**Kick-off: metal bench hand plane, fore plane size**

Joiners and furniture makers need a plane to straighten and flatten boards before the finishing plane. It must bridge hollows, take the high spots first and leave little tear-out in softwood and ordinary hardwood. Its edge is honed several times a day.

**Targets**
- 8,000 a year. Mid-priced: a sound working tool, where cost counts but must not show in use.
- Sole 400 to 510 mm long and no more than 85 mm wide, to suit a tool chest.
- No more than 3.6 kg, since it is pushed all day.
- Takes the trade's cutting irons, 60.3 mm wide with an 11 mm slot.
- The cutter comes out and goes back without tools.
- Depth is set by hand with the cutter clamped, in steps of 0.05 mm, from inside the sole to at least 0.5 mm below it at any mouth setting.
- The edge can be skewed at least 1° each way by hand.
- The gap ahead of the edge can be set from 0.5 mm or less to 2 mm or more. Tools are allowed here.
- Owners refit handles, so any screw thread that holds one is the trade's 7/32-20.

**Loads**
- 200 N of push on the rear handle and 150 N of pressure on the front one.
- Rough handling: 100 N on the clamp's control, 60 N on the skew control, and 1 N·m on anything turned by hand.

**Environment**
- Unheated workshops, damp in winter and dry in summer. Handles must stay tight through the seasons.

**Our means**
- Press shop, turning, heat treatment, woodworking, milling, grinding, plating and painting, in house or close by. Suppliers offer iron, steel and aluminium castings, forgings, plastic mouldings, sheet work, bar, and standard or special fasteners.

The designer's answer:

**What the edge asks**

I take the 200 N push as sloping down: 160 N forward and 120 N down. The cutting force is then about 160 N, level, at the edge.

The first choice is how the iron lies. A low bed of 12° with the bevel up needs no separate support, but 10 mm behind the mouth it leaves only 10 × tan 12° = 2.1 mm of sole. A chipbreaker cannot work on a bevel either, and I want one against tear-out. So the iron lies bevel down at 45°. A 25° bevel leaves 20° of clearance.

For the mouth, a sliding toe piece would put a joint in the sole just where it must be flat. Instead the iron lies on a separate frog that slides level on the body. Slots allow 1.2 mm each way, so the gap runs from 0.3 to 2.7 mm. The frog rests on two front pads and a rear land, with its two screws between front and rear, so tightening loads both ends. A keel 7.94 mm wide runs in its 8 mm groove over about 15 mm, which holds it square within 0.25°. A grooved screw behind the frog moves it through a forked tab.

The body is grey iron, 457 × 73 mm, with a 4.5 mm floor. The mouth cuts that floor almost from cheek to cheek, so the cheeks must carry the bending there, and they rise in a hump. With the sole bearing only at its ends, both handle loads give about 15 N·m at the mouth. Two cheeks 40 mm high and about 3.5 mm thick have 2 × 3.5 × 40²/6 = 1,870 mm³, so the stress is 8 MPa. Thicker walls would only use up the mass limit.

**Clamping the cutter**

The iron is O1 tool steel, 2.5 mm thick, at 60 HRC. The chipbreaker is 2 mm soft steel with a formed arch. Its lip is undercut by 8°, so that only the front edge bears on the iron and no shaving wedges under it. The nose is case-hardened, since every shaving rubs it.

A wedge needs a hammer, and a thumbscrew gives a different grip each time. I use a lever cap hooked under a screw head by a keyhole, with a cam at its top. The nose presses 51 mm below the screw and the cam 54 mm above it. The screw is set to contact with the cam shut, then a tenth of a turn more, which I estimate gives 400 N at the cam. That makes 400 × 54/51 = 425 N at the nose and 825 N at the screw.

The cutting force pushes the iron up the bed with 160 × cos 45° = 113 N and onto it with as much. At a friction of 0.15 the frog alone holds (825 + 113) × 0.15 = 141 N, and the depth gear backs it.

Forced with 100 N at 30 mm, the cam works against an effective arm of about 1.9 mm, friction included, so it presses with about 1,600 N. At the screw the cap then carries 1,600 × 54 = 86,400 N·mm on about 600 mm³, or 144 MPa, and the keyhole's edge raises that. This is high for grey iron and needs a test.

**Moving the cutter under load**

A screw straight up the bed would put its wheel between the iron and the rear handle, where there are only about 13 mm. So the wheel sits lower, on a level stud behind the frog, and a yoke turns its travel into sliding. The fork is 18.5 mm from the pivot and the lug 12.5 mm. With 1.058 mm of pitch, one turn moves the cutter 0.72 mm along the bed, or 0.51 mm in depth, so 0.05 mm is a tenth of a turn. The thread is left-hand, so clockwise deepens the cut.

Sliding the clamped cutter takes about 2 × 825 × 0.15 = 250 N at the lug and 170 N at the fork. That is about 18 N at the rim of the 31.75 mm wheel, about half of it from the fork rubbing in its groove. At 1 N·m, if the fork did not rub at all, it would see 1,400 N and the yoke about 570 MPa. It is therefore 42CrMo4, hardened to 32 HRC.

For skew, a lever riveted to the frog carries a 10.7 mm disc in the iron's slot. Its recess allows 2.5 mm at the disc. Less 0.2 mm of play, over 99 mm to the cap's nose, that is 1.3° each way.

**Handles that stay tight**

Both handles are rosewood, which needs no moulds. Each is drawn down by a steel rod and a slotted brass nut. The knob stands in a cast ring that keeps its foot from splitting. The tote's rod leans 27° along the grip, so 800 N in it pulls the tote heelward with 800 × sin 27° = 363 N. The toe screw holds that through wood 6.2 mm thick. The grain therefore runs parallel to the sole, and the shear ahead of the screw is about 5 MPa. Upright grain would split there. Across this grain the wood moves perhaps 0.5 mm a year along the rod, and the nut has 2 mm of spare thread. But 800 N stretches the 80 mm of free rod by only 800 × 80/(24 × 210,000) = 0.013 mm, and the wood's own give adds perhaps 0.1 mm, so with its nut straight on the wood a dry summer would slacken the tote.

Seven disc springs, 12.5 × 6.2 × 0.7 mm and dished by 0.3 mm, therefore sit under the tote's nut, facing alternate ways. Each gives about 3,000 N/mm. The nut is run down to contact and then one turn more, or 1.27 mm, of which the springs take about 1.2 mm. That makes 1.2/7 × 3,000 = 510 N. When the wood shrinks by 0.5 mm, 0.7/7 × 3,000 = 300 N is left. The push tips the tote about its toe with 160 × 62 - 120 × 58 = 2,960 N·mm, and the rod, 61 mm from there, needs only 2,960/61 = 49 N to hold it. If the nut is set in a dry summer, a damp winter brings 1.7/7 × 3,000 = 730 N, with the springs not yet flat and the toe below its 800 N. A steel seat keeps the lowest spring from biting into the wood. The price is a 13 mm bore, which leaves 4.4 mm of wood at the front of the grip and a gap of nearly 1 mm round the nut.

**Making it at 8,000 a year**

Body, frog and lever cap are sand-cast grey iron, with draft, fillets and stock on the machined faces. The body is milled, drilled and tapped, ground outside, painted inside and oiled. Yoke and cam lever are too thin for iron in sand, so they are investment-cast steel with drilled pivots.

Iron, chipbreaker, skew lever, disc, tab, leaf spring and the seat of the tote's springs are blanked from strip. Most screws are cold headed with rolled threads. Wheel, nuts, stud and adjusting screw are turned from bar. The knob is turned, and the tote is routed from both sides and then bored. Washers, disc springs, spring pins and rivets are bought.

**Order of assembly**

The adjusting screw goes into the body first, then rods, handles, the tote's seat and springs, nuts and toe screw. The frog is built up on the bench: skew lever, tab, yoke, stud and wheel. The yoke tips back so that its fork drops into the wheel's groove as the wheel runs on. The frog is lowered with its tab into the adjusting screw's groove and screwed down. Cap screw, cutter and lever cap follow.

**Check against the brief**

- Sole: met, 457 × 73 mm.
- Mass: met, 3.0 kg.
- Trade irons: met. The mouth is 64.5 mm wide, and disc and cap screw head pass an 11 mm slot.
- Cutter out without tools: met, by cam and keyhole.
- Depth range: met on the drawn sizes only. The edge travels 2.1 mm each way and always gets 1 mm inside the sole. The worst case is the closed mouth with the chipbreaker 0.4 mm behind the edge, where its lip meets the mouth at about 0.6 mm below the sole. That spares 0.1 mm for errors in mouth, frog and iron thickness, whose tolerances have to be worked out.
- Steps of 0.05 mm: to be tested. Play at fork and lug costs about 0.8 of a turn on reversing, so the last turn must always be a feeding one.
- Skew: met, 1.3°.
- Mouth: met, 0.3 to 2.7 mm. The cutter must come off first, and the tote blocks a straight screwdriver, so it takes an offset one.
- Handle thread: met, 7/32-20.
- Push and pressure: met in the body, at 8 MPa where even weak grey iron breaks above 100; the tote's thin toe is to be tested.
- 100 N on the clamp: to be tested, for the cap's keyhole and for the frog, whose grey iron carries the same forces. Both peak stresses must be calculated first; if too high, they call for thicker sections or ductile iron.
- 60 N on the skew lever: met, about 170 MPa in hardened C45, which yields above 430.
- 1 N·m: to be tested. The yoke holds on paper, with 570 MPa against a yield of about 800, but the wheel's 1.9 mm brass collar and the chipbreaker screw, whose head is the end stop, are less sure and still need their sums.
- Handles tight through the seasons: to be tested, for the knob and the sprung tote. On paper the tote's springs keep 300 N in a dry summer, where the push needs 49 N, but the 0.5 mm of movement in the wood is an estimate.
- Flat boards, little tear-out: not shown. The sole needs a flatness tolerance, and the plane trial cuts in softwood and hardwood.
- Damp: not shown. Only oil guards the bare sole, cheeks and cutter, so rusting is to be tested.
- Cost: not costed. Castings, tooling and labour must be priced before release.

One more weakness is the cap screw. A quarter turn past contact, where a tenth is right, makes the depth wheel too stiff, so the user must learn the setting. This stays open until the screw gets a stop or the clamp a softer spring.

design.py (build123d, millimetres) builds the pieces and their assembly, and ends with product, the parts list, where each made piece names the folder of its shop programs. Its other words: bodies: what moves as one, the first standing still; joins: how the copies of a body hold; joints: a tree, each at 0 in the pose drawn; after: joints that move first; holds_by: the pair that keeps a setting, or hand, or load; lifted: off the floor for this move; stops: copies that meet at the end of a range; loops: pins that close a linkage; followers: pushed along until they touch; order: each copy with the way it comes from, and how far; show: about six seconds of the product at work; set: formed after fitting; comes_out: pulls right out; along: threaded on before the wire is fixed; pushed: stays until it is moved on; bends: pressed aside as the other moves; carries: the load of its use; yearly: how many are made in a year; spec: the ratings, loads, sizes and flows of such a product; turn: leaves its place by turning. Part 1 of 2:

FILE: design.py
"""No. 6 cast iron bench plane. X runs from toe to heel and the sole lies on z = 0.

Frog, cutter and cap are drawn on the bed: X up the slope from the cutting edge, Z square to the iron's flat face.
"""
from math import asin, cos, degrees, radians, sin, sqrt, tan

from build123d import *


# Threads: major diameter and pitch
ROD_D, ROD_PITCH = 5.56, 1.27
STUD_D, FINE_PITCH = 7.14, 1.058  # 9/32-24: cap screw, and left-hand on the depth stud
ADJUSTER_D, TAB_SCREW_D = 6.35, 5.56  # 1/4-24 and 7/32-24
BREAKER_SCREW_D, BREAKER_PITCH = 7.94, 1.411  # 5/16-18

# Body
LENGTH, WIDTH, FLOOR, END_ROUND = 457, 73, 4.5, 10
CHEEK, CHEEK_DRAFT, ROOT_R, DRAFT = 3.8, 1, 2, 2
CHEEK_LINE = [(18, 11), (52, 13.5), (82, 17.5), (110, 26.5), (138, 40.5), (154, 47.5), (171, 50), (188, 47.5), (205, 41), (225, 31.5), (247, 24.5), (282, 19.5), (320, 16.5), (376, 14.5), (438, 13)]
RIB_X, RIB_T, RIB_TOP, RIB_BLEND = 108.5, 4, 20, 1.5
EDGE_X, BED_ANGLE = 138, 45
MOUTH_FRONT, MOUTH_REAR, MOUTH_W, MOUTH_R = -1.5, 5.5, 64.5, 2.2  # from the cutting edge; the frog sets the gap from 0.3 to 2.7
THROAT_L, THROAT_Z = 6.5, 0.8  # floor of the cast groove in which the mouth is cut
KNOB_X, RING_D, RING_TOP, KNOB_SEAT_D, KNOB_SEAT_Z = 51, 37, 7, 31, 5
ROD_BOSS_D, KNOB_BOSS_TOP, TOTE_BOSS_RISE = 12, 17, 3  # each rod's boss rises into its handle
TOTE_X, TOTE_Z, BOSS_L, BOSS_W = 244, 13, 85, 24
BOSS_HOLLOW_X, BOSS_HOLLOW_W, BOSS_HOLLOW_Z = 265, 12, 6

# Frog and its seats, level and from the cutting edge
FOOT_X, FOOT_Z, FOOT_PAD_W = 20, 5, 23
SEAT_X, SEAT_Z, SEAT_W, SEAT_LAND, SEAT_RELIEF = 63, 20, 47, 9, 0.5
SEAT_BOSS_D, KEEL_CAST_T, KEEL_TOP, KEEL_DROP = 14, 11, 14, 5
GUIDE_W, GUIDE_PLAY, GUIDE_END, GUIDE_R = 8, 0.06, 29.5, 7  # the keel is milled to fit a groove in the frog, and keeps it square
FROG_W, SPINE_W, FROG_STEP_X, FROG_FLANK_X, FROG_BACK_X, FROG_KNEE_Z = 54, 24, 33, 57.5, 67, 33
FROG_SCREW_X, FROG_SCREW_Y, FROG_SLOT_W, FROG_TRAVEL = 44, 15.5, 6, 1.2
WELL_W, WELL_Z, WASHER_T = 15, 26, 1.6
TAB_Z, TAB_LEAN, TAB_REACH, TAB_W, TAB_T = 26.5, 12, 13.5, 13, 1.5
TAB_L, TAB_HOLE, TAB_FORK, TAB_FORK_ROOT, TAB_TIP_R = 17.5, 6, 6.4, 9.5, 0.8
STUD_Z, STUD_IN, STUD_OUT, STUD_HOLE, DOG_D, DOG_TIP_D = 42, 8, 26, (9, 10.7), 5.6, 3

# Frog, on the bed
FROG_TOE, FROG_SHOULDER, FROG_TOP, FROG_PLATE = 11, 117, 128, 6
WEB_START, WEB_END, WEB_DEPTH, WEB_ROOT_W, WEB_TIP_W = 62, 117, 9.5, 36, 16
POCKET_W, POCKET_DEPTH, POCKET_R = 22, 3.6, 8
YOKE_U, YOKE_W, EAR_R = 97, -11.5, 4.2
WINDOW_START, WINDOW_L, WINDOW_W = 83, 22, 7  # the yoke can swing back until its fork lets the wheel off the stud
PIN_D, PIN_L, PIN_WALL, PIN_SLOT, PIN_EYE = 3, 16, 0.6, 0.36, 3.1  # ISO 8752 spring pins in drilled holes
RECESS_START, RECESS_W, RECESS_DEPTH, RELIEF_W, RELIEF_DEPTH = 101.5, 16, 2, 11, 4

# Cutter
IRON_L, IRON_W, IRON_T, IRON_SHOULDER, IRON_TOP_W, IRON_TOP_R, BEVEL = 182, 60.3, 2.5, 146, 39, 1.5, 25
SLOT_W, SLOT_END = 11.1, 157.5
EYE_U, EYE_D = 42, 19
BREAKER_L, BREAKER_T, BREAKER_SHOULDER, BREAKER_TOP_W, SETBACK = 143.5, 2, 109, 42, 1.5
ARCH_H, ARCH_R, NOSE_ANGLE, RISE_ANGLE, RISE_R = 4.5, 4, 40, 20, 4
CREST_L = 5  # the arch's crest is flat, so that the cap keeps its grip as the cutter slides under it
LIP_RELIEF = 8  # degrees of undercut, so that only the lip's front edge bears on the iron
BREAKER_SCREW_U, COLLAR_H, OPENING_L, OPENING_W, LUG_WINDOW, LUG_WINDOW_R = 80, 1.5, 17, 12, (5, 11), 1

# Lever cap and cam
CAP_NOSE, CAP_SHOULDER, CAP_NECK, CAP_END, CAP_W, CAP_NECK_W, CAP_EDGE_R = 11, 52, 95, 124, 59, 19, 1
CAP_LINE = [(CAP_NOSE, 5.8), (23, 10.5), (38, 13), (62, 15), (CAP_NECK, 16)]
CAP_LAND, HOLLOW_END, HOLLOW_DEPTH, HOLLOW_R = 0.2, 44, 1, 4  # hollow under the cap: its front edge alone bears on the arch
PANEL_U, PANEL_L, PANEL_W, PANEL_DEPTH = 30.5, 15, 48, 0.6
CAP_SCREW_U, KEYHOLE_U, KEYHOLE_D, KEYHOLE_W, CAP_SEAT, CAP_SEAT_W = 62, 51, 12, 7.5, 13.8, 11
CAM_U, CAM_W, CAM_T, FORK_W, FORK_DEPTH = 116.5, 10.5, 5.2, 5.6, 5.5
CAM_HUB_R, CAM_THROW, CAM_PAST_CENTRE, CAM_OPEN = 5.3, 3.2, 8, 90
PADDLE_ROOT, PADDLE_TIP, PADDLE_W, PADDLE_T = 9, 34, 17, 2.4
LEAF_START, LEAF_PIN_U, LEAF_KNEE, LEAF_END, LEAF_W, LEAF_T = 90, 94, 102, 122, 11, 0.4
LEAF_ANGLE, LEAF_R, LEAF_CORNER_R, LEAF_HOLE = 25, 3, 2, 3.3
LEAF_PRELOAD = 12  # as made, the knee is so many degrees flatter, and the leaf presses on the cam
CHANNEL_START, CHANNEL_W, CHANNEL_R, CHANNEL_DEPTH, LEAF_PIN_DEPTH = 89, 11.5, 3.5, 2, 5

# Depth wheel and yoke. Yoke and cam are too thin for iron in sand, so they are investment-cast steel
WHEEL_D, WHEEL_L, WHEEL_RIM, WHEEL_RING, WHEEL_TURNS = 31.75, 22, 8, (0.8, 0.6), 4.5
WHEEL_HUB_D, WHEEL_NECK_D, WHEEL_GROOVE, DISH_D, DISH_DEPTH = 14.5, 10.5, 6.2, 25, 3
YOKE_T, YOKE_HUB_R, FORK_END_D, FORK_GAP, FORK_ARM, LUG_REACH, LUG_D = 6.6, 3.8, 5.9, 11.2, 3.5, 12.5, 4.6
STEM_KNEE, STEM_L = 4.5, 10  # the stem is as deep as the hub down to its knee

# Lateral lever
LATERAL_L, LATERAL_T, LATERAL_TAPER, LATERAL_TIP_W, LATERAL_TIP_R = 65.5, 1.5, 45, 4.5, 3
LATERAL_U, DISC_ARM, DISC_D, LATERAL_W, THUMB_L, THUMB_H, THUMB_R, THUMB_BEND = 120.5, 9.5, 10.7, 11, 16, 5.5, 4.5, 2.5
DISC_T, RIVET_D, RIVET_HEAD_D, RIVET_HEAD_H, RIVET_PLAY = 2.5, 3, 5.25, 1.8, 0.2

# Handles
KNOB_H, KNOB_D, KNOB_FOOT_D = 66, 44.5, 33
TOTE_T, TOTE_ROUND, TOTE_L, HORN_X = 23, 10, 81, 67
TOTE_TOP = [(8, 78), (36, 101.5), (72, 109.5)]
TOE_SCREW_X, TOE_SEAT_Z, TOE_HOLE = 8.5, 6.2, 6
TOTE_ROD_X, TOTE_ROD_LEAN, TOTE_NUT_SEAT, TOTE_ROD_L, KNOB_ROD_L = 68.5, 27, 85, 99, 54
NUT_D, NUT_L, NUT_GRIP, NUT_BORE, HANDLE_BORE = 11.1, 17, 8.5, 11.3, 7
NUT_TAP, ROD_THREAD, KNOB_RECESS, TOTE_RECESS = (10.5, 12.5), 12, (14, 13), (15, 4)
SPRINGS, SPRING_D, SPRING_HOLE, SPRING_T, SPRING_H = 7, 12.5, 6.2, 0.7, 0.83  # under the tote's nut, drawn clamped; each is 1 high when free
SPRING_SEAT_D, SPRING_SEAT_HOLE, SPRING_SEAT_T, SPRING_BORE = 12.7, 6, 1.5, 13

# Slotted screws: thread, length, head diameter, head height, height of the dome, slot width, slot depth
TOE_SCREW = (ROD_D, 12.7, 9.5, 4, 3, 1.2, 1.8)
CAP_SCREW, CAP_THREAD = (STUD_D, 26, 10.5, 3.2, 1.6, 1.2, 1.6), 15
FROG_SCREW = (ROD_D, 18, 9.5, 3.5, 0.6, 1.2, 1.6)
TAB_SCREW = (TAB_SCREW_D, 8, 9, 2.8, 1.2, 1.2, 1.4)
BREAKER_SCREW = (BREAKER_SCREW_D, 6.5, 17.5, 3, 0.4, 1.6, 1.5)
ADJUSTER_HEAD_D, ADJUSTER_NECK_D, ADJUSTER_GROOVE, ADJUSTER_COLLAR, ADJUSTER_HEAD, ADJUSTER_SHANK = 11, 6, 1.85, 3, 5, 14
DRIVER_SLOT, CHAMFER, EDGE_BREAK, DRILL_POINT = (1.2, 1.6), 0.6, 0.3, 118


def level(u, w):
    """A point of the bed as (x, z) from the cutting edge."""
    a = radians(BED_ANGLE)
    return u * cos(a) - w * sin(a), u * sin(a) + w * cos(a)


def tap_drill(d, pitch):
    return round((d - pitch) * 20) / 20


BED = Location((EDGE_X, 0, 0), (0, -BED_ANGLE, 0))
LEVEL = Rot(0, BED_ANGLE, 0)  # the sole's axes, seen from the bed
FACE = -IRON_T
YOKE_X, YOKE_Z = level(YOKE_U, YOKE_W)
FORK_REACH = YOKE_Z - STUD_Z
WHEEL_TRAVEL = WHEEL_TURNS * FINE_PITCH
WHEEL_X = FROG_BACK_X + WHEEL_TRAVEL
WHEEL_COLLAR = YOKE_X - WHEEL_GROOVE / 2 - WHEEL_X
YOKE_SINE = (WHEEL_TRAVEL - (WHEEL_GROOVE - FORK_END_D) / 2) / FORK_REACH
CUTTER_TRAVEL = LUG_REACH * YOKE_SINE - (LUG_WINDOW[0] - LUG_D) / 2
POCKET_L = BREAKER_SCREW[2] + 2 * CUTTER_TRAVEL
LATERAL_SWING = degrees(asin((RECESS_W - LATERAL_W) / 2 / DISC_ARM))
LATERAL_Z = FACE - RECESS_DEPTH
CAP_TOP, LEAF_TOP = CAP_LINE[-1][1], ARCH_H + CHANNEL_DEPTH
ARCH_U = SETBACK + (ARCH_R + BREAKER_T) * tan(radians(NOSE_ANGLE / 2)) + ARCH_H / tan(radians(NOSE_ANGLE)) + CREST_L / 2
TAB_AT = Location((FROG_BACK_X + (FROG_KNEE_Z - TAB_Z) * tan(radians(TAB_LEAN)), 0, TAB_Z), (0, 90 - TAB_LEAN, 0))
ADJUSTER_AT = Pos(EDGE_X, 0, 0) * TAB_AT * Pos(TAB_REACH, 0, 0)
SEAT_BACK = Plane((EDGE_X + SEAT_X, 0, SEAT_Z), z_dir=Plane(TAB_AT).z_dir)
ADJUSTER_HOLE = ADJUSTER_AT * Pos(0, 0, -SEAT_BACK.to_local_coords(ADJUSTER_AT.position).Z)
STUD_AT = Location((FROG_BACK_X, 0, STUD_Z), (0, 90, 0))
TOTE_ROD_AT = Location((TOTE_ROD_X, 0, 0), (0, -TOTE_ROD_LEAN, 0))
KNOB_HOLE = Pos(KNOB_X, 0, KNOB_BOSS_TOP)
TOTE_HOLE = Pos(TOTE_X, 0, TOTE_Z) * TOTE_ROD_AT * Pos(0, 0, TOTE_BOSS_RISE)
FROG_SCREWS = [(FROG_SCREW_X, side * FROG_SCREW_Y) for side in (-1, 1)]
UPRIGHT_THREADS = [  # mouth of the hole, diameter, pitch, depths tapped and drilled; flat floors, 2.5 or more above the sole
    (KNOB_HOLE, ROD_D, ROD_PITCH, (10.3, 12.3)),
    *[(Pos(EDGE_X + x, y, SEAT_Z), ROD_D, ROD_PITCH, (12.5, 15)) for x, y in FROG_SCREWS],
    (Pos(TOTE_X + TOE_SCREW_X, 0, TOTE_Z), ROD_D, ROD_PITCH, (8.5, 10.5)),
]
SLANTED_THREADS = [(TOTE_HOLE, ROD_D, ROD_PITCH, (10.3, 12.3)), (ADJUSTER_HOLE, ADJUSTER_D, FINE_PITCH, (14, 16.5))]
FROG_THREADS = [
    (Pos(CAP_SCREW_U, 0, FACE), STUD_D, FINE_PITCH, (12, 14)),
    (LEVEL * STUD_AT, STUD_D, FINE_PITCH, STUD_HOLE),
    (LEVEL * TAB_AT, TAB_SCREW_D, FINE_PITCH, (8.2, 10)),
]
FROG_POCKETS = [  # middle, length, width, corner radius, depth
    (BREAKER_SCREW_U, POCKET_L, POCKET_W, POCKET_R, POCKET_DEPTH),
    (WINDOW_START + WINDOW_L / 2, WINDOW_L, WINDOW_W, 3.2, 14),
    (RECESS_START + 17, 34, RECESS_W, 3.5, RECESS_DEPTH),
    (LATERAL_U - DISC_ARM, 8, RELIEF_W, 3.5, RELIEF_DEPTH),
]
WHEEL_RINGS = [WHEEL_L - WHEEL_RIM * k / 3 for k in (1, 2)]  # two grooves part the knurl in three bands
LEVER_GRIP, DISC_GRIP = LATERAL_T + FROG_PLATE - RECESS_DEPTH, LATERAL_T + DISC_T
KEEL_T, GROOVE_TOP = GUIDE_W - GUIDE_PLAY, KEEL_TOP + 1
SPRING_STACK = SPRING_SEAT_T + SPRINGS * SPRING_H
HOLLOW_START = CAP_NOSE + CAP_LAND - HOLLOW_R + sqrt(HOLLOW_DEPTH * (2 * HOLLOW_R - HOLLOW_DEPTH))
UP, DOWN = (Align.CENTER, Align.CENTER, Align.MIN), (Align.CENTER, Align.CENTER, Align.MAX)
FROM_X = (Align.MIN, Align.CENTER)


def blind_thread(d, pitch, depths, point=DRILL_POINT):
    """A tapped hole that runs down from the origin."""
    r, (tapped, drilled) = tap_drill(d, pitch) / 2, depths
    with BuildPart() as hole:
        with BuildSketch(Plane.XZ):
            Polygon((0, 0), (0, -drilled - r * tan(radians(90 - point / 2))), (r, -drilled), (r, -tapped), (d / 2, -tapped), (d / 2, 0), align=None)
        revolve(axis=Axis.Z)
    return hole.part


def sole_outline():
    with BuildSketch() as outline:
        with BuildLine():
            toe = ThreePointArc((END_ROUND, WIDTH / 2), (0, 0), (END_ROUND, -WIDTH / 2))
            heel = ThreePointArc((LENGTH - END_ROUND, -WIDTH / 2), (LENGTH, 0), (LENGTH - END_ROUND, WIDTH / 2))
            Line(toe @ 1, heel @ 0)
            Line(heel @ 1, toe @ 0)
        make_face()
    return outline.sketch


def cheek_outline():
    with BuildSketch() as outline:
        with BuildLine():
            top = Spline(*CHEEK_LINE)
            front = TangentArc(top @ 0, (END_ROUND, FLOOR), tangent=-(top % 0))
            rear = TangentArc(top @ 1, (LENGTH - END_ROUND, FLOOR), tangent=top % 1)
            Polyline(front @ 1, (END_ROUND, 0), (LENGTH - END_ROUND, 0), rear @ 1)
        make_face()
    return outline.sketch


def body_casting(stock=0):
    """The body before its mouth and holes are cut, with stock on the seats of frog and tote."""
    inner, high = WIDTH / 2 - CHEEK, 60
    with BuildPart() as body:
        with BuildSketch(Plane.XZ):
            add(cheek_outline())
        extrude(amount=WIDTH / 2, both=True)
        with BuildSketch(Plane.YZ) as trough:
            top = inner + high * tan(radians(CHEEK_DRAFT))
            Polygon((-inner, FLOOR), (inner, FLOOR), (top, FLOOR + high), (-top, FLOOR + high), align=None)
            fillet(trough.vertices().group_by(Axis.Y)[0], ROOT_R)
        extrude(amount=LENGTH, mode=Mode.SUBTRACT)
        extrude(sole_outline(), FLOOR, dir=(0, 0, 1))
        # Cross rib
        with BuildSketch(Plane.XZ) as rib:
            foot = RIB_T / 2 + (RIB_TOP - FLOOR) * tan(radians(DRAFT))
            with Locations((RIB_X, 0)):
                Polygon((-foot - 3, 1), (foot + 3, 1), (foot + 3, FLOOR), (foot, FLOOR), (RIB_T / 2, RIB_TOP), (-RIB_T / 2, RIB_TOP), (-foot, FLOOR), (-foot - 3, FLOOR), align=None)
            fillet(rib.vertices().group_by(Axis.Y)[-1], RIB_T / 2 - 0.2)
            fillet(rib.vertices().filter_by(lambda v: abs(v.Y - FLOOR) < 0.1 and abs(v.X - RIB_X) < RIB_T), 2.5)
        extrude(amount=WIDTH / 2 - 1, both=True)
        fillet([e for e in body.edges(Select.LAST) if abs(e.center().Y) > inner - ROOT_R and e.center().Z > FLOOR + 2.5 and e.bounding_box().size.Y < 3], RIB_BLEND)
        # Knob ring and tote boss
        with BuildSketch(Plane.XY.offset(FLOOR)):
            with Locations((KNOB_X, 0)):
                Circle(RING_D / 2)
        extrude(amount=RING_TOP - FLOOR, taper=20)
        with BuildSketch(Plane.XY.offset(FLOOR)):
            with Locations((TOTE_X + TOTE_L / 2, 0)):
                SlotOverall(BOSS_L, BOSS_W)
        extrude(amount=TOTE_Z + stock - FLOOR, taper=DRAFT)
        fillet(body.edges(Select.LAST).group_by(Axis.Z)[0], ROOT_R)
        with BuildPart(mode=Mode.SUBTRACT) as hollow:  # hollow that ends in a ramp square to the tote rod
            with BuildSketch(Plane.XY.offset(TOTE_Z + stock)):
                with Locations((BOSS_HOLLOW_X, 0)):
                    RectangleRounded(TOTE_L, BOSS_HOLLOW_W, 4, align=FROM_X)
            extrude(amount=BOSS_HOLLOW_Z - TOTE_Z - stock, taper=DRAFT)
            fillet(hollow.edges().group_by(Axis.Z)[0], ROOT_R)
            split(bisect_by=Plane(TOTE_HOLE))
        # Rear seat, front pads and the keel between them
        with BuildPart():
            with BuildSketch(Plane((EDGE_X + FROG_SCREW_X, 0, FLOOR))):
                RectangleRounded(SEAT_X - FROG_SCREW_X + 8, SEAT_W, 3, align=FROM_X)
            extrude(amount=SEAT_Z + stock - FLOOR, taper=DRAFT)
            split(bisect_by=SEAT_BACK, keep=Keep.BOTTOM)
        with Locations(*[(EDGE_X + x, y, FLOOR) for x, y in FROG_SCREWS]):
            Cone(SEAT_BOSS_D / 2, SEAT_BOSS_D / 2 - 0.5, SEAT_Z + stock - FLOOR, align=UP)
        fillet([e for e in body.edges().filter_by_position(Axis.Z, FLOOR - 0.1, FLOOR + 0.1) if EDGE_X < e.center().X < TOTE_X - 10 and abs(e.center().Y) < SEAT_W / 2 + 1], ROOT_R)
        with BuildSketch(Plane((EDGE_X, 0, FLOOR))):
            with Locations(*[(MOUTH_REAR, y) for _, y in FROG_SCREWS]):
                RectangleRounded(FOOT_X + 2 - MOUTH_REAR, FOOT_PAD_W, 3, align=FROM_X)
        extrude(amount=FOOT_Z + stock - FLOOR, taper=20)
        with BuildPart():
            with BuildSketch(Plane((EDGE_X, 0, FLOOR))):
                Rectangle(FROG_SCREW_X + 2, KEEL_CAST_T, align=FROM_X)
            extrude(amount=KEEL_TOP - FLOOR, taper=DRAFT)
            split(bisect_by=Plane(BED).offset(-KEEL_DROP), keep=Keep.BOTTOM)
        # Throat: a groove from cheek to cheek that flares ahead for the shaving and behind for the iron
        for z in THROAT_Z, FLOOR + 2 * ROOT_R:
            with BuildSketch(Plane((EDGE_X + THROAT_L / 2, 0, z))):
                Rectangle(THROAT_L + 2 * (z - THROAT_Z) / tan(radians(BED_ANGLE)), 2 * (inner + (z - FLOOR) * tan(radians(CHEEK_DRAFT))))
        loft(ruled=True, mode=Mode.SUBTRACT)
        # Bosses for the handle rods
        for mouth in KNOB_HOLE, TOTE_HOLE:
            with BuildPart():
                with BuildSketch(Plane((mouth.position.X, 0, FLOOR))):
                    Circle(ROD_BOSS_D / 2)
                extrude(amount=KNOB_BOSS_TOP, taper=DRAFT)
                split(bisect_by=Plane(mouth), keep=Keep.BOTTOM)
    return body.part

def make_body():
    with BuildPart() as body:
        add(body_casting())
        with BuildSketch(Plane.XY.offset(KNOB_SEAT_Z)):
            with Locations((KNOB_X, 0)):
                Circle(KNOB_SEAT_D / 2)
                Circle(ROD_BOSS_D / 2, mode=Mode.SUBTRACT)
        extrude(amount=RING_TOP, mode=Mode.SUBTRACT)
        with Locations((EDGE_X + SEAT_X - SEAT_LAND, 0, SEAT_Z - SEAT_RELIEF)):  # the screws load both seats
            Box(SEAT_X - FROG_STEP_X, SEAT_W, 1, align=(Align.MAX, Align.CENTER, Align.MIN), mode=Mode.SUBTRACT)
        with BuildSketch(Plane((EDGE_X, 0, FOOT_Z))):  # the keel's guiding flanks
            with Locations(*[(GUIDE_END + GUIDE_R, side * (KEEL_T / 2 + GUIDE_R)) for side in (-1, 1)]):
                SlotOverall(GUIDE_END + GUIDE_R, 2 * GUIDE_R, align=(Align.MAX, Align.CENTER))
        extrude(amount=KEEL_TOP, mode=Mode.SUBTRACT)
        # Mouth and tapped holes
        with BuildSketch(Plane((EDGE_X + MOUTH_FRONT, 0, 0))):
            RectangleRounded(MOUTH_REAR - MOUTH_FRONT, MOUTH_W, MOUTH_R, align=FROM_X)
        extrude(amount=FLOOR, mode=Mode.SUBTRACT)
        for threads, point in (UPRIGHT_THREADS, 180), (SLANTED_THREADS, DRILL_POINT):
            for place, *sizes in threads:
                with Locations(place):
                    add(blind_thread(*sizes, point), mode=Mode.SUBTRACT)
    return body.part


def frog_outline():
    with BuildSketch() as outline:
        with BuildLine():
            top = ThreePointArc((FROG_SHOULDER, -FROG_W / 2), (FROG_TOP, 0), (FROG_SHOULDER, FROG_W / 2))
            Polyline(top @ 1, (FROG_TOE, FROG_W / 2), (FROG_TOE, -FROG_W / 2), top @ 0)
        make_face()
    return outline.sketch


def frog_side(stock, heel_x, back_x):
    """The wedge, level, with stock under foot and seat. Its back rises from the heel and sweeps into the plate."""
    back, lean = FACE - FROG_PLATE, (heel_x - back_x) / (FROG_KNEE_Z - SEAT_Z)
    corner = (back_x, back_x * tan(radians(BED_ANGLE)) + back / cos(radians(BED_ANGLE)))
    under = [(0, FOOT_Z - stock), (FOOT_X - stock, FOOT_Z - stock), (FOOT_X, FOOT_Z), (FROG_STEP_X, SEAT_Z), (FROG_STEP_X + 2 * stock, SEAT_Z - stock), (heel_x + lean * stock, SEAT_Z - stock)]
    with BuildSketch() as side:
        Polygon(*dict.fromkeys(under), (back_x, FROG_KNEE_Z), corner, level(FROG_TOP + 1, back), level(FROG_TOP + 1, 5), align=None)
        fillet(side.vertices().sort_by_distance((*corner, 0))[0], 12)
    return side.sketch

def frog_casting(stock=0):
    """Two flanks, a spine that carries stud and tab, and a web that runs on under the cam and forms the ears for the yoke."""
    back, upright = FACE - FROG_PLATE, Plane(LEVEL * Plane.XZ.location)
    with BuildPart() as frog:
        with BuildSketch(Plane.XY.offset(FACE)):
            add(frog_outline())
        extrude(amount=-40, taper=1)
        with BuildSketch(upright):
            add(frog_side(stock, SEAT_X + 1, FROG_FLANK_X))
        extrude(amount=FROG_W, both=True, mode=Mode.INTERSECT)
        with BuildPart():
            with BuildSketch(Plane.XY.offset(FACE - 1)):
                with Locations((FROG_STEP_X + 15, 0)):
                    Rectangle(YOKE_U - FROG_STEP_X - 15, SPINE_W, align=FROM_X)
            extrude(amount=-40, taper=DRAFT)
            with BuildSketch(upright):
                add(frog_side(stock, FROG_BACK_X + (FROG_KNEE_Z - SEAT_Z) * tan(radians(TAB_LEAN)), FROG_BACK_X))
            extrude(amount=FROG_W, both=True, mode=Mode.INTERSECT)
        with BuildPart():
            with BuildSketch(Plane.XY.offset(FACE - 1)):
                Polygon((WEB_START, -WEB_ROOT_W / 2), (FROG_TOP, -WEB_TIP_W / 2), (FROG_TOP, WEB_TIP_W / 2), (WEB_START, WEB_ROOT_W / 2), align=None)
            extrude(amount=-20, taper=DRAFT)
            with BuildSketch(Plane.XZ) as web:
                knee = (YOKE_U - EAR_R - 1, FACE - WEB_DEPTH)
                Polygon((WEB_START, back + 1), (WEB_START, knee[1]), knee, (YOKE_U - EAR_R / 2, YOKE_W - EAR_R - 1), (WEB_END, back), (WEB_END, back + 1), align=None)
                fillet(web.vertices().sort_by(Axis.Y)[0], EAR_R)
            extrude(amount=FROG_W, both=True, mode=Mode.INTERSECT)
        fillet([e for e in frog.edges().filter_by_position(Axis.Z, back - 0.1, back + 0.1) if WEB_TIP_W / 2 - 1 < abs(e.center().Y) < WEB_ROOT_W / 2 and WEB_START + 8 < e.center().X < WEB_END], ROOT_R)
    return frog.part


def well_outline():
    """The two screw wells, level and open to the front."""
    with BuildSketch() as wells:
        with Locations(*[(x + FROG_TRAVEL + WELL_W / 2, y) for x, y in FROG_SCREWS]):
            SlotOverall(FROG_SCREW_X - 5, WELL_W, align=(Align.MAX, Align.CENTER))
    return wells.sketch


def make_frog():
    with BuildPart() as frog:
        add(frog_casting())
        with BuildSketch(Plane(LEVEL).offset(WELL_Z)):
            add(well_outline())
        extrude(amount=WELL_Z + 5, mode=Mode.SUBTRACT)
        with BuildSketch(Plane(LEVEL).offset(WELL_Z)):
            with Locations(*FROG_SCREWS):
                SlotOverall(ROD_D + 2 * FROG_TRAVEL, FROG_SLOT_W)
        extrude(amount=SEAT_Z - WELL_Z, mode=Mode.SUBTRACT)
        with BuildSketch(Plane(LEVEL)):  # groove for the keel
            Rectangle(FROG_STEP_X, GUIDE_W, align=FROM_X)
        extrude(amount=GROOVE_TOP, mode=Mode.SUBTRACT)
        # In the face: pocket for the chipbreaker screw, yoke window, recess for the lateral lever, relief for the disc's rivet
        for u, length, width, radius, depth in FROG_POCKETS:
            with BuildSketch(Plane.XY.offset(FACE)):
                with Locations((u, 0)):
                    RectangleRounded(length, width, radius)
            extrude(amount=-depth, mode=Mode.SUBTRACT)
        with Locations((LATERAL_U, 0, 0)):
            Hole((RIVET_D + RIVET_PLAY) / 2)
        with Locations(Location((YOKE_U, 0, YOKE_W), (90, 0, 0))):
            Hole(PIN_D / 2)
        for place, *sizes in FROG_THREADS:
            with Locations(place):
                add(blind_thread(*sizes), mode=Mode.SUBTRACT)
    return frog.part


def blade_outline(start, shoulder, end, top_w):
    """Parallel sides that taper in above the shoulder."""
    half = [(start, IRON_W / 2), (shoulder, IRON_W / 2), (end, top_w / 2)]
    return [(u, -y) for u, y in half] + half[::-1]


def iron_blank():
    with BuildSketch() as blank:
        Polygon(*blade_outline(0, IRON_SHOULDER, IRON_L, IRON_TOP_W), align=None)
        fillet(blank.vertices().group_by(Axis.X)[-1], IRON_TOP_R)
        with Locations((EYE_U, 0)):
            Circle(EYE_D / 2, mode=Mode.SUBTRACT)
            SlotOverall(SLOT_END - EYE_U, SLOT_W, align=FROM_X, mode=Mode.SUBTRACT)
    return blank.sketch


def make_iron():
    with BuildPart() as iron:
        extrude(iron_blank(), IRON_T, dir=(0, 0, -1))
        split(bisect_by=Plane.XY.rotated((0, BEVEL, 0)))
    return iron.part


def strip_section(corners, radii, thickness):
    """The section of a bent strip, from the corners and radii of its underside."""
    with BuildSketch() as section:
        with BuildLine():
            FilletPolyline(*corners, radius=radii)
            offset(amount=thickness, side=Side.LEFT)
        make_face()
    return section.sketch


def breaker_corners():
    nose, rise, high = radians(NOSE_ANGLE), radians(RISE_ANGLE), ARCH_H - BREAKER_T
    front, back = ARCH_U - CREST_L / 2 - ARCH_R * tan(nose / 2), ARCH_U + CREST_L / 2 + ARCH_R * tan(rise / 2)
    return [(SETBACK + BREAKER_T * sin(nose), -BREAKER_T * cos(nose)), (front, high), (back, high), (back + high / tan(rise), 0), (BREAKER_L, 0)]


def make_chipbreaker():
    with BuildPart() as breaker:
        with BuildSketch(Plane.XZ):
            add(strip_section(breaker_corners(), [ARCH_R, ARCH_R, RISE_R + BREAKER_T], BREAKER_T))
            with Locations(Location((SETBACK, 0), LIP_RELIEF)):  # the ground lip
                Rectangle(ARCH_U, ARCH_H, align=(Align.MIN, Align.MAX), mode=Mode.SUBTRACT)
        extrude(amount=IRON_W, both=True)
        with BuildSketch():
            Polygon(*blade_outline(0, BREAKER_SHOULDER, BREAKER_L, BREAKER_TOP_W), align=None)
            with Locations((CAP_SCREW_U, 0)):
                SlotOverall(OPENING_L, OPENING_W, mode=Mode.SUBTRACT)
            with Locations((YOKE_U, 0)):
                RectangleRounded(*LUG_WINDOW, LUG_WINDOW_R, mode=Mode.SUBTRACT)
        extrude(amount=2 * ARCH_H, mode=Mode.INTERSECT)
        with Locations((BREAKER_SCREW_U, 0, 0)):  # a drawn collar lengthens the thread
            Cylinder((BREAKER_SCREW_D + BREAKER_T) / 2, BREAKER_T + COLLAR_H, align=UP)
            Hole(BREAKER_SCREW_D / 2)
    return breaker.part


def cap_outline():
    with BuildSketch() as outline:
        with BuildLine():
            neck = Polyline((CAP_END, 0), (CAP_END, CAP_NECK_W / 2 - 4), (CAP_END - 4, CAP_NECK_W / 2), (CAP_NECK, CAP_NECK_W / 2))
            waist = TangentArc(neck @ 1, (CAP_SHOULDER, CAP_W / 2), tangent=(-1, 0))
            Polyline(waist @ 1, (CAP_NOSE, CAP_W / 2), (CAP_NOSE, 0))
            mirror(about=Plane.XZ)
        make_face()
    return outline.sketch


def cap_side(drop=0):
    with BuildSketch() as side:
        with BuildLine():
            crown = Spline(*[(u, w - drop) for u, w in CAP_LINE], tangents=[(1, 0.7), (1, 0)])
            FilletPolyline(crown @ 1, (CAP_END, CAP_TOP - drop), (CAP_END, 0), radius=5)
            Polyline((CAP_END, 0), (CAP_NOSE, 0), crown @ 0)
        make_face()
    return side.sketch


def cap_casting():
    with BuildPart() as cap:
        with BuildSketch(Plane.XY.offset(ARCH_H)):
            add(cap_outline())
        extrude(amount=CAP_TOP, taper=DRAFT)
        with BuildSketch(Plane.XZ):
            add(cap_side())
        extrude(amount=CAP_W, both=True, mode=Mode.INTERSECT)
        fillet([e for e in cap.edges() if abs(e.center().Y) > CAP_NECK_W / 2 and e.center().X < CAP_NECK and e.bounding_box().min.Z > ARCH_H + 1], CAP_EDGE_R)
        with BuildPart(mode=Mode.SUBTRACT):  # sunk panel
            with BuildSketch(Plane.XY.offset(ARCH_H)):
                with Locations((PANEL_U, 0)):
                    RectangleRounded(PANEL_L, PANEL_W, 1.5)
            extrude(amount=CAP_TOP, taper=-DRAFT)
            with BuildSketch(Plane.XZ):
                add(cap_side(PANEL_DEPTH))
            extrude(amount=CAP_W, both=True, mode=Mode.SUBTRACT)
    return cap.part


def make_lever_cap():
    keyhole = (CAP_SCREW_U + KEYHOLE_U) / 2
    with BuildPart() as cap:
        add(cap_casting())
        with BuildSketch():
            with Locations((KEYHOLE_U, 0)):
                Circle(KEYHOLE_D / 2)
            with Locations((keyhole, 0)):
                SlotCenterToCenter(CAP_SCREW_U - KEYHOLE_U, KEYHOLE_W)
        extrude(amount=CAP_TOP, mode=Mode.SUBTRACT)
        with BuildSketch(Plane.XY.offset(CAP_SEAT)):
            with Locations((keyhole, 0)):
                SlotCenterToCenter(CAP_SCREW_U - KEYHOLE_U, CAP_SEAT_W)
        extrude(amount=CAP_TOP, mode=Mode.SUBTRACT)
        with BuildSketch(Plane.XZ):  # hollow behind the nose
            with Locations((HOLLOW_START, ARCH_H + HOLLOW_DEPTH)):
                RectangleRounded(HOLLOW_END - HOLLOW_START, 3 * HOLLOW_R, HOLLOW_R, align=(Align.MIN, Align.MAX))
        extrude(amount=CAP_W, both=True, mode=Mode.SUBTRACT)
        with BuildSketch(Plane.XY.offset(LEAF_TOP)):  # channel for the leaf spring
            with Locations((CHANNEL_START, 0)):
                RectangleRounded(CAP_END, CHANNEL_W, CHANNEL_R, align=FROM_X)
        extrude(amount=-CHANNEL_DEPTH, mode=Mode.SUBTRACT)
        with Locations((CAM_U - FORK_DEPTH, 0, 0)):
            Box(CAP_END, FORK_W, 2 * CAP_TOP, align=(Align.MIN, Align.CENTER, Align.MIN), mode=Mode.SUBTRACT)
        with Locations(Location((CAM_U, 0, CAM_W), (90, 0, 0))):
            Hole(PIN_D / 2)
        with Locations((LEAF_PIN_U, 0, LEAF_TOP)):
            Cylinder(PIN_D / 2, LEAF_PIN_DEPTH, align=UP, mode=Mode.SUBTRACT)
    return cap.part


def cam_casting():
    """About its pin. The lobe stands past centre, against the end of the cap's fork, and about 0.1 into the leaf: the clamp's squeeze."""
    lobe = Vector(0, -CAM_THROW).rotate(Axis.Z, -CAM_PAST_CENTRE)
    lobe_r = FORK_DEPTH + lobe.X
    crown = [(FORK_DEPTH, FORK_DEPTH), (20, 6.5), (PADDLE_TIP, 2.5)]
    under = [(u, w - PADDLE_T) for u, w in crown]
    with BuildPart() as cam:
        with BuildSketch(Plane.XZ):
            with BuildLine():
                ThreePointArc(*crown)
                ThreePointArc(*under)
                Line(crown[0], under[0])
                Line(crown[-1], under[-1])
            make_face()
        extrude(amount=PADDLE_W, both=True)
        with BuildSketch(Plane.XY.offset(-5)) as paddle:
            half = [(FORK_DEPTH, CAM_T / 2), (PADDLE_ROOT, CAM_T / 2), (PADDLE_ROOT + 4, PADDLE_W / 2), (PADDLE_TIP, PADDLE_W / 2)]
            Polygon(*[(u, -y) for u, y in half], *half[::-1], align=None)
            fillet(paddle.vertices().group_by(Axis.X)[-2], 7)
            fillet(paddle.vertices().group_by(Axis.X)[-1], 4)
        extrude(amount=15, mode=Mode.INTERSECT)
        with BuildSketch(Plane.XZ):
            Circle(CAM_HUB_R)
            with Locations(lobe):
                Circle(lobe_r)
            Polygon((-CAM_HUB_R, 0), (-FORK_DEPTH, lobe.Y), (lobe.X + lobe_r, lobe.Y), (8, 0.5), (17, 4.5), (FORK_DEPTH, FORK_DEPTH), (0, CAM_HUB_R), align=None)
        extrude(amount=CAM_T / 2, both=True)
    return cam.part


def make_cam_lever():
    with BuildPart() as cam:
        add(cam_casting())
        with Locations(Rot(90, 0, 0)):
            Hole(PIN_EYE / 2)
    return cam.part


def leaf_corners():
    high = LEAF_TOP - LEAF_T
    return [(LEAF_START, high), (LEAF_KNEE, high), (LEAF_KNEE + (high - BREAKER_T) / tan(radians(LEAF_ANGLE)), BREAKER_T), (LEAF_END, BREAKER_T)]


def make_leaf_spring():
    with BuildPart() as leaf:
        with BuildSketch(Plane.XZ):
            add(strip_section(leaf_corners(), [LEAF_R, LEAF_R + LEAF_T], LEAF_T))
        extrude(amount=LEAF_W, both=True)
        with BuildSketch():
            with Locations((LEAF_START, 0)):
                RectangleRounded(LEAF_END - LEAF_START, LEAF_W, LEAF_CORNER_R, align=FROM_X)
            with Locations((LEAF_PIN_U, 0)):
                Circle(LEAF_HOLE / 2, mode=Mode.SUBTRACT)
        extrude(amount=CAP_TOP, mode=Mode.INTERSECT)
    return leaf.part


def yoke_casting():
    """About its pin, with the fork hanging down and the lug square to the bed."""
    outer, arch = FORK_GAP / 2 + FORK_ARM, 3 - FORK_REACH
    with BuildPart() as yoke:
        with BuildSketch(Plane.XZ):
            Circle(YOKE_HUB_R)
            stem = [(FORK_ARM / 2, -FORK_REACH), (FORK_ARM / 2, -STEM_L), (YOKE_HUB_R, -STEM_KNEE), (YOKE_HUB_R, 0)]
            Polygon(*stem, *[(-x, z) for x, z in stem[::-1]], align=None)
            with Locations((0, -FORK_REACH)):
                Circle(FORK_END_D / 2)
            with Locations(Rot(0, 0, BED_ANGLE)):
                Polygon((-3, 0), (3, 0), (1.9, LUG_REACH), (-1.9, LUG_REACH), align=None)
            with Locations(level(0, LUG_REACH)):
                Circle(LUG_D / 2)
        extrude(amount=outer + 1, both=True)
        with BuildSketch(Plane.YZ):
            with Locations((0, arch - FORK_REACH)):
                SlotCenterToCenter(2 * FORK_REACH, 2 * outer, rotation=90)
            Rectangle(YOKE_T, FORK_REACH, align=(Align.CENTER, Align.MAX))
            Polygon((-YOKE_T / 2, 0), (YOKE_T / 2, 0), (YOKE_T / 2, YOKE_HUB_R), (LUG_D / 2, 6), (LUG_D / 2, LUG_REACH), (-LUG_D / 2, LUG_REACH), (-LUG_D / 2, 6), (-YOKE_T / 2, YOKE_HUB_R), align=None)
            with Locations((0, arch - FORK_REACH)):
                SlotCenterToCenter(2 * FORK_REACH, FORK_GAP, rotation=90, mode=Mode.SUBTRACT)
        extrude(amount=LUG_REACH, both=True, mode=Mode.INTERSECT)
    return yoke.part


def make_yoke():
    with BuildPart() as yoke:
        add(yoke_casting())
        with Locations(Rot(90, 0, 0)):
            Hole(PIN_EYE / 2)
    return yoke.part


def make_lateral_lever():
    thumb = LATERAL_L - THUMB_L
    with BuildPart() as lever:
        with BuildSketch() as strip:
            half = [(-DISC_ARM, LATERAL_W / 2), (LATERAL_TAPER, LATERAL_TIP_W / 2), (LATERAL_L, LATERAL_TIP_W / 2)]
            Polygon(*[(u, -y) for u, y in half], *half[::-1], align=None)
            fillet(strip.vertices().group_by(Axis.X)[-1].sort_by(Axis.Y)[0], LATERAL_TIP_R)
            with Locations((-DISC_ARM, 0)):
                Circle(LATERAL_W / 2)
                Circle((RIVET_D + RIVET_PLAY) / 2, mode=Mode.SUBTRACT)
            Circle((RIVET_D + RIVET_PLAY) / 2, mode=Mode.SUBTRACT)
        extrude(amount=LATERAL_T)
        # Thumb tab, folded down
        with BuildSketch(Plane.XZ.offset(-LATERAL_TIP_W / 2)):
            with Locations((thumb, 0)):
                Rectangle(THUMB_L, LATERAL_T, align=Align.MIN)
        revolve(axis=Axis((0, LATERAL_TIP_W / 2, -THUMB_BEND), (-1, 0, 0)), revolution_arc=90)
        with BuildSketch(Plane.XZ.offset(-LATERAL_TIP_W / 2 - THUMB_BEND - LATERAL_T)) as tab:
            with Locations((thumb, -THUMB_BEND)):
                Rectangle(THUMB_L, THUMB_H, align=(Align.MIN, Align.MAX))
            fillet(tab.vertices().group_by(Axis.Y)[0], THUMB_R)
        extrude(amount=LATERAL_T)
    return lever.part


def make_lateral_disc():
    with BuildPart() as disc:
        Cylinder(DISC_D / 2, DISC_T, align=UP)
        with Locations((0, 0, DISC_T)):
            CounterSinkHole((RIVET_D + RIVET_PLAY) / 2, (RIVET_HEAD_D + RIVET_PLAY) / 2, counter_sink_angle=90)
    return disc.part


def tab_outline():
    with BuildSketch() as outline:
        Circle(TAB_W / 2)
        Rectangle(TAB_L, TAB_W, align=FROM_X)
        with Locations((TAB_FORK_ROOT, 0)):
            SlotOverall(TAB_L, TAB_FORK, align=FROM_X, mode=Mode.SUBTRACT)
        fillet(outline.vertices().group_by(Axis.X)[-1], TAB_TIP_R)
        Circle(TAB_HOLE / 2, mode=Mode.SUBTRACT)
    return outline.sketch


def make_tab():
    with BuildPart() as tab:
        extrude(tab_outline(), TAB_T, dir=(0, 0, 1))
    return tab.part


def driver_slot(top, width, depth):
    with BuildPart() as slot:
        with Locations((0, 0, top - depth)):
            Box(30, width, 2 * depth, align=UP)
    return slot.part


def screw_head(head_d, head_h, dome):
    """The outline of a head, from its rim to the axis."""
    with BuildLine() as head:
        Line((head_d / 2, 0), (head_d / 2, head_h - dome))
        TangentArc((0, head_h), (head_d / 2, head_h - dome), tangent=(1, 0))
    return head.line

def slotted_screw(d, length, head_d, head_h, dome, slot_w, slot_depth):
    with BuildPart() as screw:
        with BuildSketch(Plane.XZ):
            with BuildLine():
                add(screw_head(head_d, head_h, dome))
                Polyline((0, head_h), (0, -length), (d / 2, -length), (d / 2, 0), (head_d / 2, 0))
            make_face()
        revolve(axis=Axis.Z)
        add(driver_slot(head_h, slot_w, slot_depth), mode=Mode.SUBTRACT)
    return screw.part


def make_toe_screw():
    return slotted_screw(*TOE_SCREW)


def make_cap_screw():
    return slotted_screw(*CAP_SCREW)


def make_frog_screw():
    return slotted_screw(*FROG_SCREW)


def make_tab_screw():
    return slotted_screw(*TAB_SCREW)


def make_chipbreaker_screw():
    return slotted_screw(*BREAKER_SCREW)


def make_adjusting_screw():
    """The groove for the tab starts at z = 0."""
    top = ADJUSTER_GROOVE + ADJUSTER_HEAD
    with BuildPart() as screw:
        Cylinder(ADJUSTER_HEAD_D / 2, ADJUSTER_COLLAR, align=DOWN)
        Cylinder(ADJUSTER_D / 2, ADJUSTER_COLLAR + ADJUSTER_SHANK, align=DOWN)
        Cylinder(ADJUSTER_NECK_D / 2, ADJUSTER_GROOVE, align=UP)
        with Locations((0, 0, top)):
            Cylinder(ADJUSTER_HEAD_D / 2, ADJUSTER_HEAD, align=DOWN)
        ends = screw.edges().filter_by(GeomType.CIRCLE).sort_by(Axis.Z)
        chamfer([ends[0], ends[-1]], CHAMFER)
        add(driver_slot(top, *DRIVER_SLOT), mode=Mode.SUBTRACT)
    return screw.part


def stud_point():
    """(radius, z) from the tip to the thread. The plain point is driven home on the coned floor of its hole."""
    floor = [(d / 2, -STUD_HOLE[1] - (tap_drill(STUD_D, FINE_PITCH) - d) / 2 / tan(radians(DRILL_POINT / 2))) for d in (DOG_TIP_D, DOG_D)]
    return [*floor, (DOG_D / 2, -STUD_IN), (STUD_D / 2, (STUD_D - DOG_D) / 2 - STUD_IN)]


def make_depth_stud():
    """The frog's back lies at z = 0."""
    point = stud_point()
    with BuildPart() as stud:
        with BuildSketch(Plane.XZ):
            Polygon((0, point[0][1]), *point, (STUD_D / 2, STUD_OUT - CHAMFER), (STUD_D / 2 - CHAMFER, STUD_OUT), (0, STUD_OUT), align=None)
        revolve(axis=Axis.Z)
        add(driver_slot(STUD_OUT, *DRIVER_SLOT), mode=Mode.SUBTRACT)
    return stud.part

def make_depth_wheel():
    with BuildPart() as wheel:
        with BuildSketch(Plane.XZ) as section:
            Rectangle(WHEEL_HUB_D / 2, WHEEL_L, align=Align.MIN)
            with Locations((0, WHEEL_L - WHEEL_RIM)):
                Rectangle(WHEEL_D / 2, WHEEL_RIM, align=Align.MIN)
            chamfer([*section.vertices().group_by(Axis.X)[-1], section.vertices().group_by(Axis.Y)[0].sort_by(Axis.X)[-1]], EDGE_BREAK)
            with Locations((WHEEL_NECK_D / 2, WHEEL_COLLAR)):
                Rectangle(WHEEL_HUB_D, WHEEL_GROOVE, align=Align.MIN, mode=Mode.SUBTRACT)
            with Locations(*[(WHEEL_D / 2, z) for z in WHEEL_RINGS]):
                Rectangle(2 * WHEEL_RING[1], WHEEL_RING[0], mode=Mode.SUBTRACT)
        revolve(axis=Axis.Z)
        with Locations((0, 0, WHEEL_L)):
            CounterBoreHole(STUD_D / 2, DISH_D / 2, DISH_DEPTH)
    return wheel.part


def make_barrel_nut():
    with BuildPart() as nut:
        Cylinder(NUT_D / 2, NUT_L, align=UP)
        chamfer(nut.edges().filter_by(GeomType.CIRCLE), EDGE_BREAK)
        with Locations(Rot(180, 0, 0)):
            add(blind_thread(ROD_D, ROD_PITCH, NUT_TAP), mode=Mode.SUBTRACT)
        add(driver_slot(NUT_L, *DRIVER_SLOT), mode=Mode.SUBTRACT)
    return nut.part


def handle_rod(length):
    with BuildPart() as rod:
        Cylinder(ROD_D / 2, length, align=DOWN)
        chamfer(rod.edges().filter_by(GeomType.CIRCLE), 0.5)
        add(driver_slot(0, *DRIVER_SLOT), mode=Mode.SUBTRACT)  # to drive it into the body before its handle goes on
    return rod.part


def make_knob_rod():
    return handle_rod(KNOB_ROD_L)


def make_tote_rod():
    return handle_rod(TOTE_ROD_L)


def knob_line():
    """From the foot in its ring, through bead, neck and ball, to the top."""
    spigot, step = KNOB_SEAT_D / 2 - 0.2, RING_TOP - KNOB_SEAT_Z + 0.3
    with BuildLine() as line:
        foot = Polyline((spigot, 0), (spigot, step), (KNOB_FOOT_D / 2, step + 1))
        FilletPolyline(foot @ 1, (KNOB_FOOT_D / 2, 8), (7, 19.5), (KNOB_D / 2, 38.5), (KNOB_D / 2, KNOB_H), (0, KNOB_H), radius=[4, 12, 28, 17])
    return line.wire()


def make_knob():
    with BuildPart() as knob:
        with BuildSketch(Plane.XZ):
            with BuildLine():
                add(knob_line())
                Polyline((0, KNOB_H), (0, 0), (KNOB_SEAT_D / 2 - 0.2, 0))
            make_face()
        revolve(axis=Axis.Z)
        with Locations((0, 0, KNOB_H)):
            CounterBoreHole(HANDLE_BORE / 2, NUT_BORE / 2, NUT_L)
        Cylinder(KNOB_RECESS[0] / 2, KNOB_RECESS[1], align=UP, mode=Mode.SUBTRACT)
    return knob.part


def grip_outline():
    """The tote's front and back, drawn on past its base and top."""
    with BuildSketch() as outline:
        with BuildLine():
            front = FilletPolyline((0, 7), (56, 9), (-18, 135), radius=20)
            back = FilletPolyline((TOTE_L, -25), (TOTE_L, 32), (39, 87), (HORN_X, 104.5), radius=[50, 19])
            Polyline(front @ 0, (0, -25), back @ 0)
            Polyline(back @ 1, (HORN_X, 135), front @ 1)
        make_face()
    return outline.sketch


def tote_limits():
    """All that lies between the tote's base, the flat on its toe and its curved top."""
    with BuildSketch() as limits:
        with BuildLine():
            top = ThreePointArc(*TOTE_TOP)
            FilletPolyline(top @ 0, (38, TOE_SEAT_Z), (-5, TOE_SEAT_Z), radius=16)
            Polyline((-5, TOE_SEAT_Z), (-5, 0), (TOTE_L + 5, 0), (TOTE_L + 5, 100), top @ 1)
        make_face()
    return limits.sketch


def make_tote():
    """Its grain runs along X, parallel to the sole, through the thin toe and the horn."""
    with BuildPart() as tote:
        with BuildSketch(Plane.XZ):
            add(grip_outline())
        extrude(amount=TOTE_T / 2, both=True)
        fillet(tote.faces().filter_by(Axis.Y).edges(), TOTE_ROUND)
        with BuildSketch(Plane.XZ):
            add(tote_limits())
        extrude(amount=TOTE_T, both=True, mode=Mode.INTERSECT)
        with Locations(TOTE_ROD_AT * Pos(0, 0, TOTE_NUT_SEAT + NUT_L)):  # bore for the nut and the springs under it
            CounterBoreHole(HANDLE_BORE / 2, SPRING_BORE / 2, NUT_L + SPRING_STACK)
        with Locations(TOTE_ROD_AT * Pos(0, 0, TOTE_RECESS[1])):  # recess for the rod's boss
            Cylinder(TOTE_RECESS[0] / 2, TOTE_RECESS[0], align=DOWN, mode=Mode.SUBTRACT)
        with Locations((TOE_SCREW_X, 0, TOE_SEAT_Z)):
            Cylinder(TOE_HOLE / 2, TOE_SEAT_Z, align=DOWN, mode=Mode.SUBTRACT)
    return tote.part


def make_washer():
    with BuildPart() as washer:
        Cylinder(6, WASHER_T, align=UP)
        Hole(3.2)
    return washer.part


def make_spring_seat():
    with BuildPart() as seat:
        Cylinder(SPRING_SEAT_D / 2, SPRING_SEAT_T, align=UP)
        Hole(SPRING_SEAT_HOLE / 2)
    return seat.part


def make_disc_spring():
    """Its outer edge lies on z = 0, and its inner edge is the top."""
    inner, outer = SPRING_HOLE / 2, SPRING_D / 2
    with BuildPart() as spring:
        with BuildSketch(Plane.XZ):
            Polygon((outer, 0), (outer, SPRING_T), (inner, SPRING_H), (inner, SPRING_H - SPRING_T), align=None)
        revolve(axis=Axis.Z)
    return spring.part


def make_pivot_pin():
    with BuildPart() as pin:
        with Locations((0, 0, -PIN_L / 2)):
            Cylinder(PIN_D / 2, PIN_L)
            chamfer(pin.edges().filter_by(GeomType.CIRCLE), CHAMFER, 0.5 * PIN_WALL)
            Cylinder(PIN_D / 2 - PIN_WALL, PIN_L, mode=Mode.SUBTRACT)
        with Locations((0, -PIN_D / 2, -PIN_L / 2)):
            Box(PIN_SLOT, PIN_D, PIN_L, mode=Mode.SUBTRACT)
    return pin.part


def round_head(d, head_d, head_h, length):
    """A pin that hangs from a round head on z = 0."""
    with BuildPart() as pin:
        with BuildSketch(Plane.XZ):
            with BuildLine():
                TangentArc((0, head_h), (head_d / 2, 0), tangent=(1, 0))
                Polyline((head_d / 2, 0), (d / 2, 0), (d / 2, -length), (0, -length), (0, head_h))
            make_face()
        revolve(axis=Axis.Z)
    return pin.part


def make_lever_rivet():
    with BuildPart() as rivet:
        add(round_head(RIVET_D, RIVET_HEAD_D, RIVET_HEAD_H, LEVER_GRIP))
        mirror(about=Plane.XY.offset(-LEVER_GRIP / 2))
    return rivet.part


def make_disc_rivet():
    """Its round head lies under the lever, and its tail is spread flush into the disc's countersink."""
    with BuildPart() as rivet:
        add(round_head(RIVET_D, RIVET_HEAD_D, RIVET_HEAD_H, DISC_GRIP))
        with Locations((0, 0, -DISC_GRIP)):
            Cone(RIVET_HEAD_D / 2, RIVET_D / 2, (RIVET_HEAD_D - RIVET_D) / 2, align=UP)
    return rivet.part


def make_spring_rivet():
    return round_head(PIN_D, 5.2, 1.8, 5)


EDGE, KNOB_AT, TOTE_AT = Pos(EDGE_X, 0, 0), Pos(KNOB_X, 0, KNOB_SEAT_Z), Pos(TOTE_X, 0, TOTE_Z)
KNOB_NUT, TOTE_NUT = KNOB_AT * Pos(0, 0, KNOB_H - NUT_L), TOTE_AT * TOTE_ROD_AT * Pos(0, 0, TOTE_NUT_SEAT)
LATERAL_AT = BED * Pos(LATERAL_U, 0, LATERAL_Z)
ACROSS = Location((0, -PIN_L / 2, 0), (90, 0, 0))
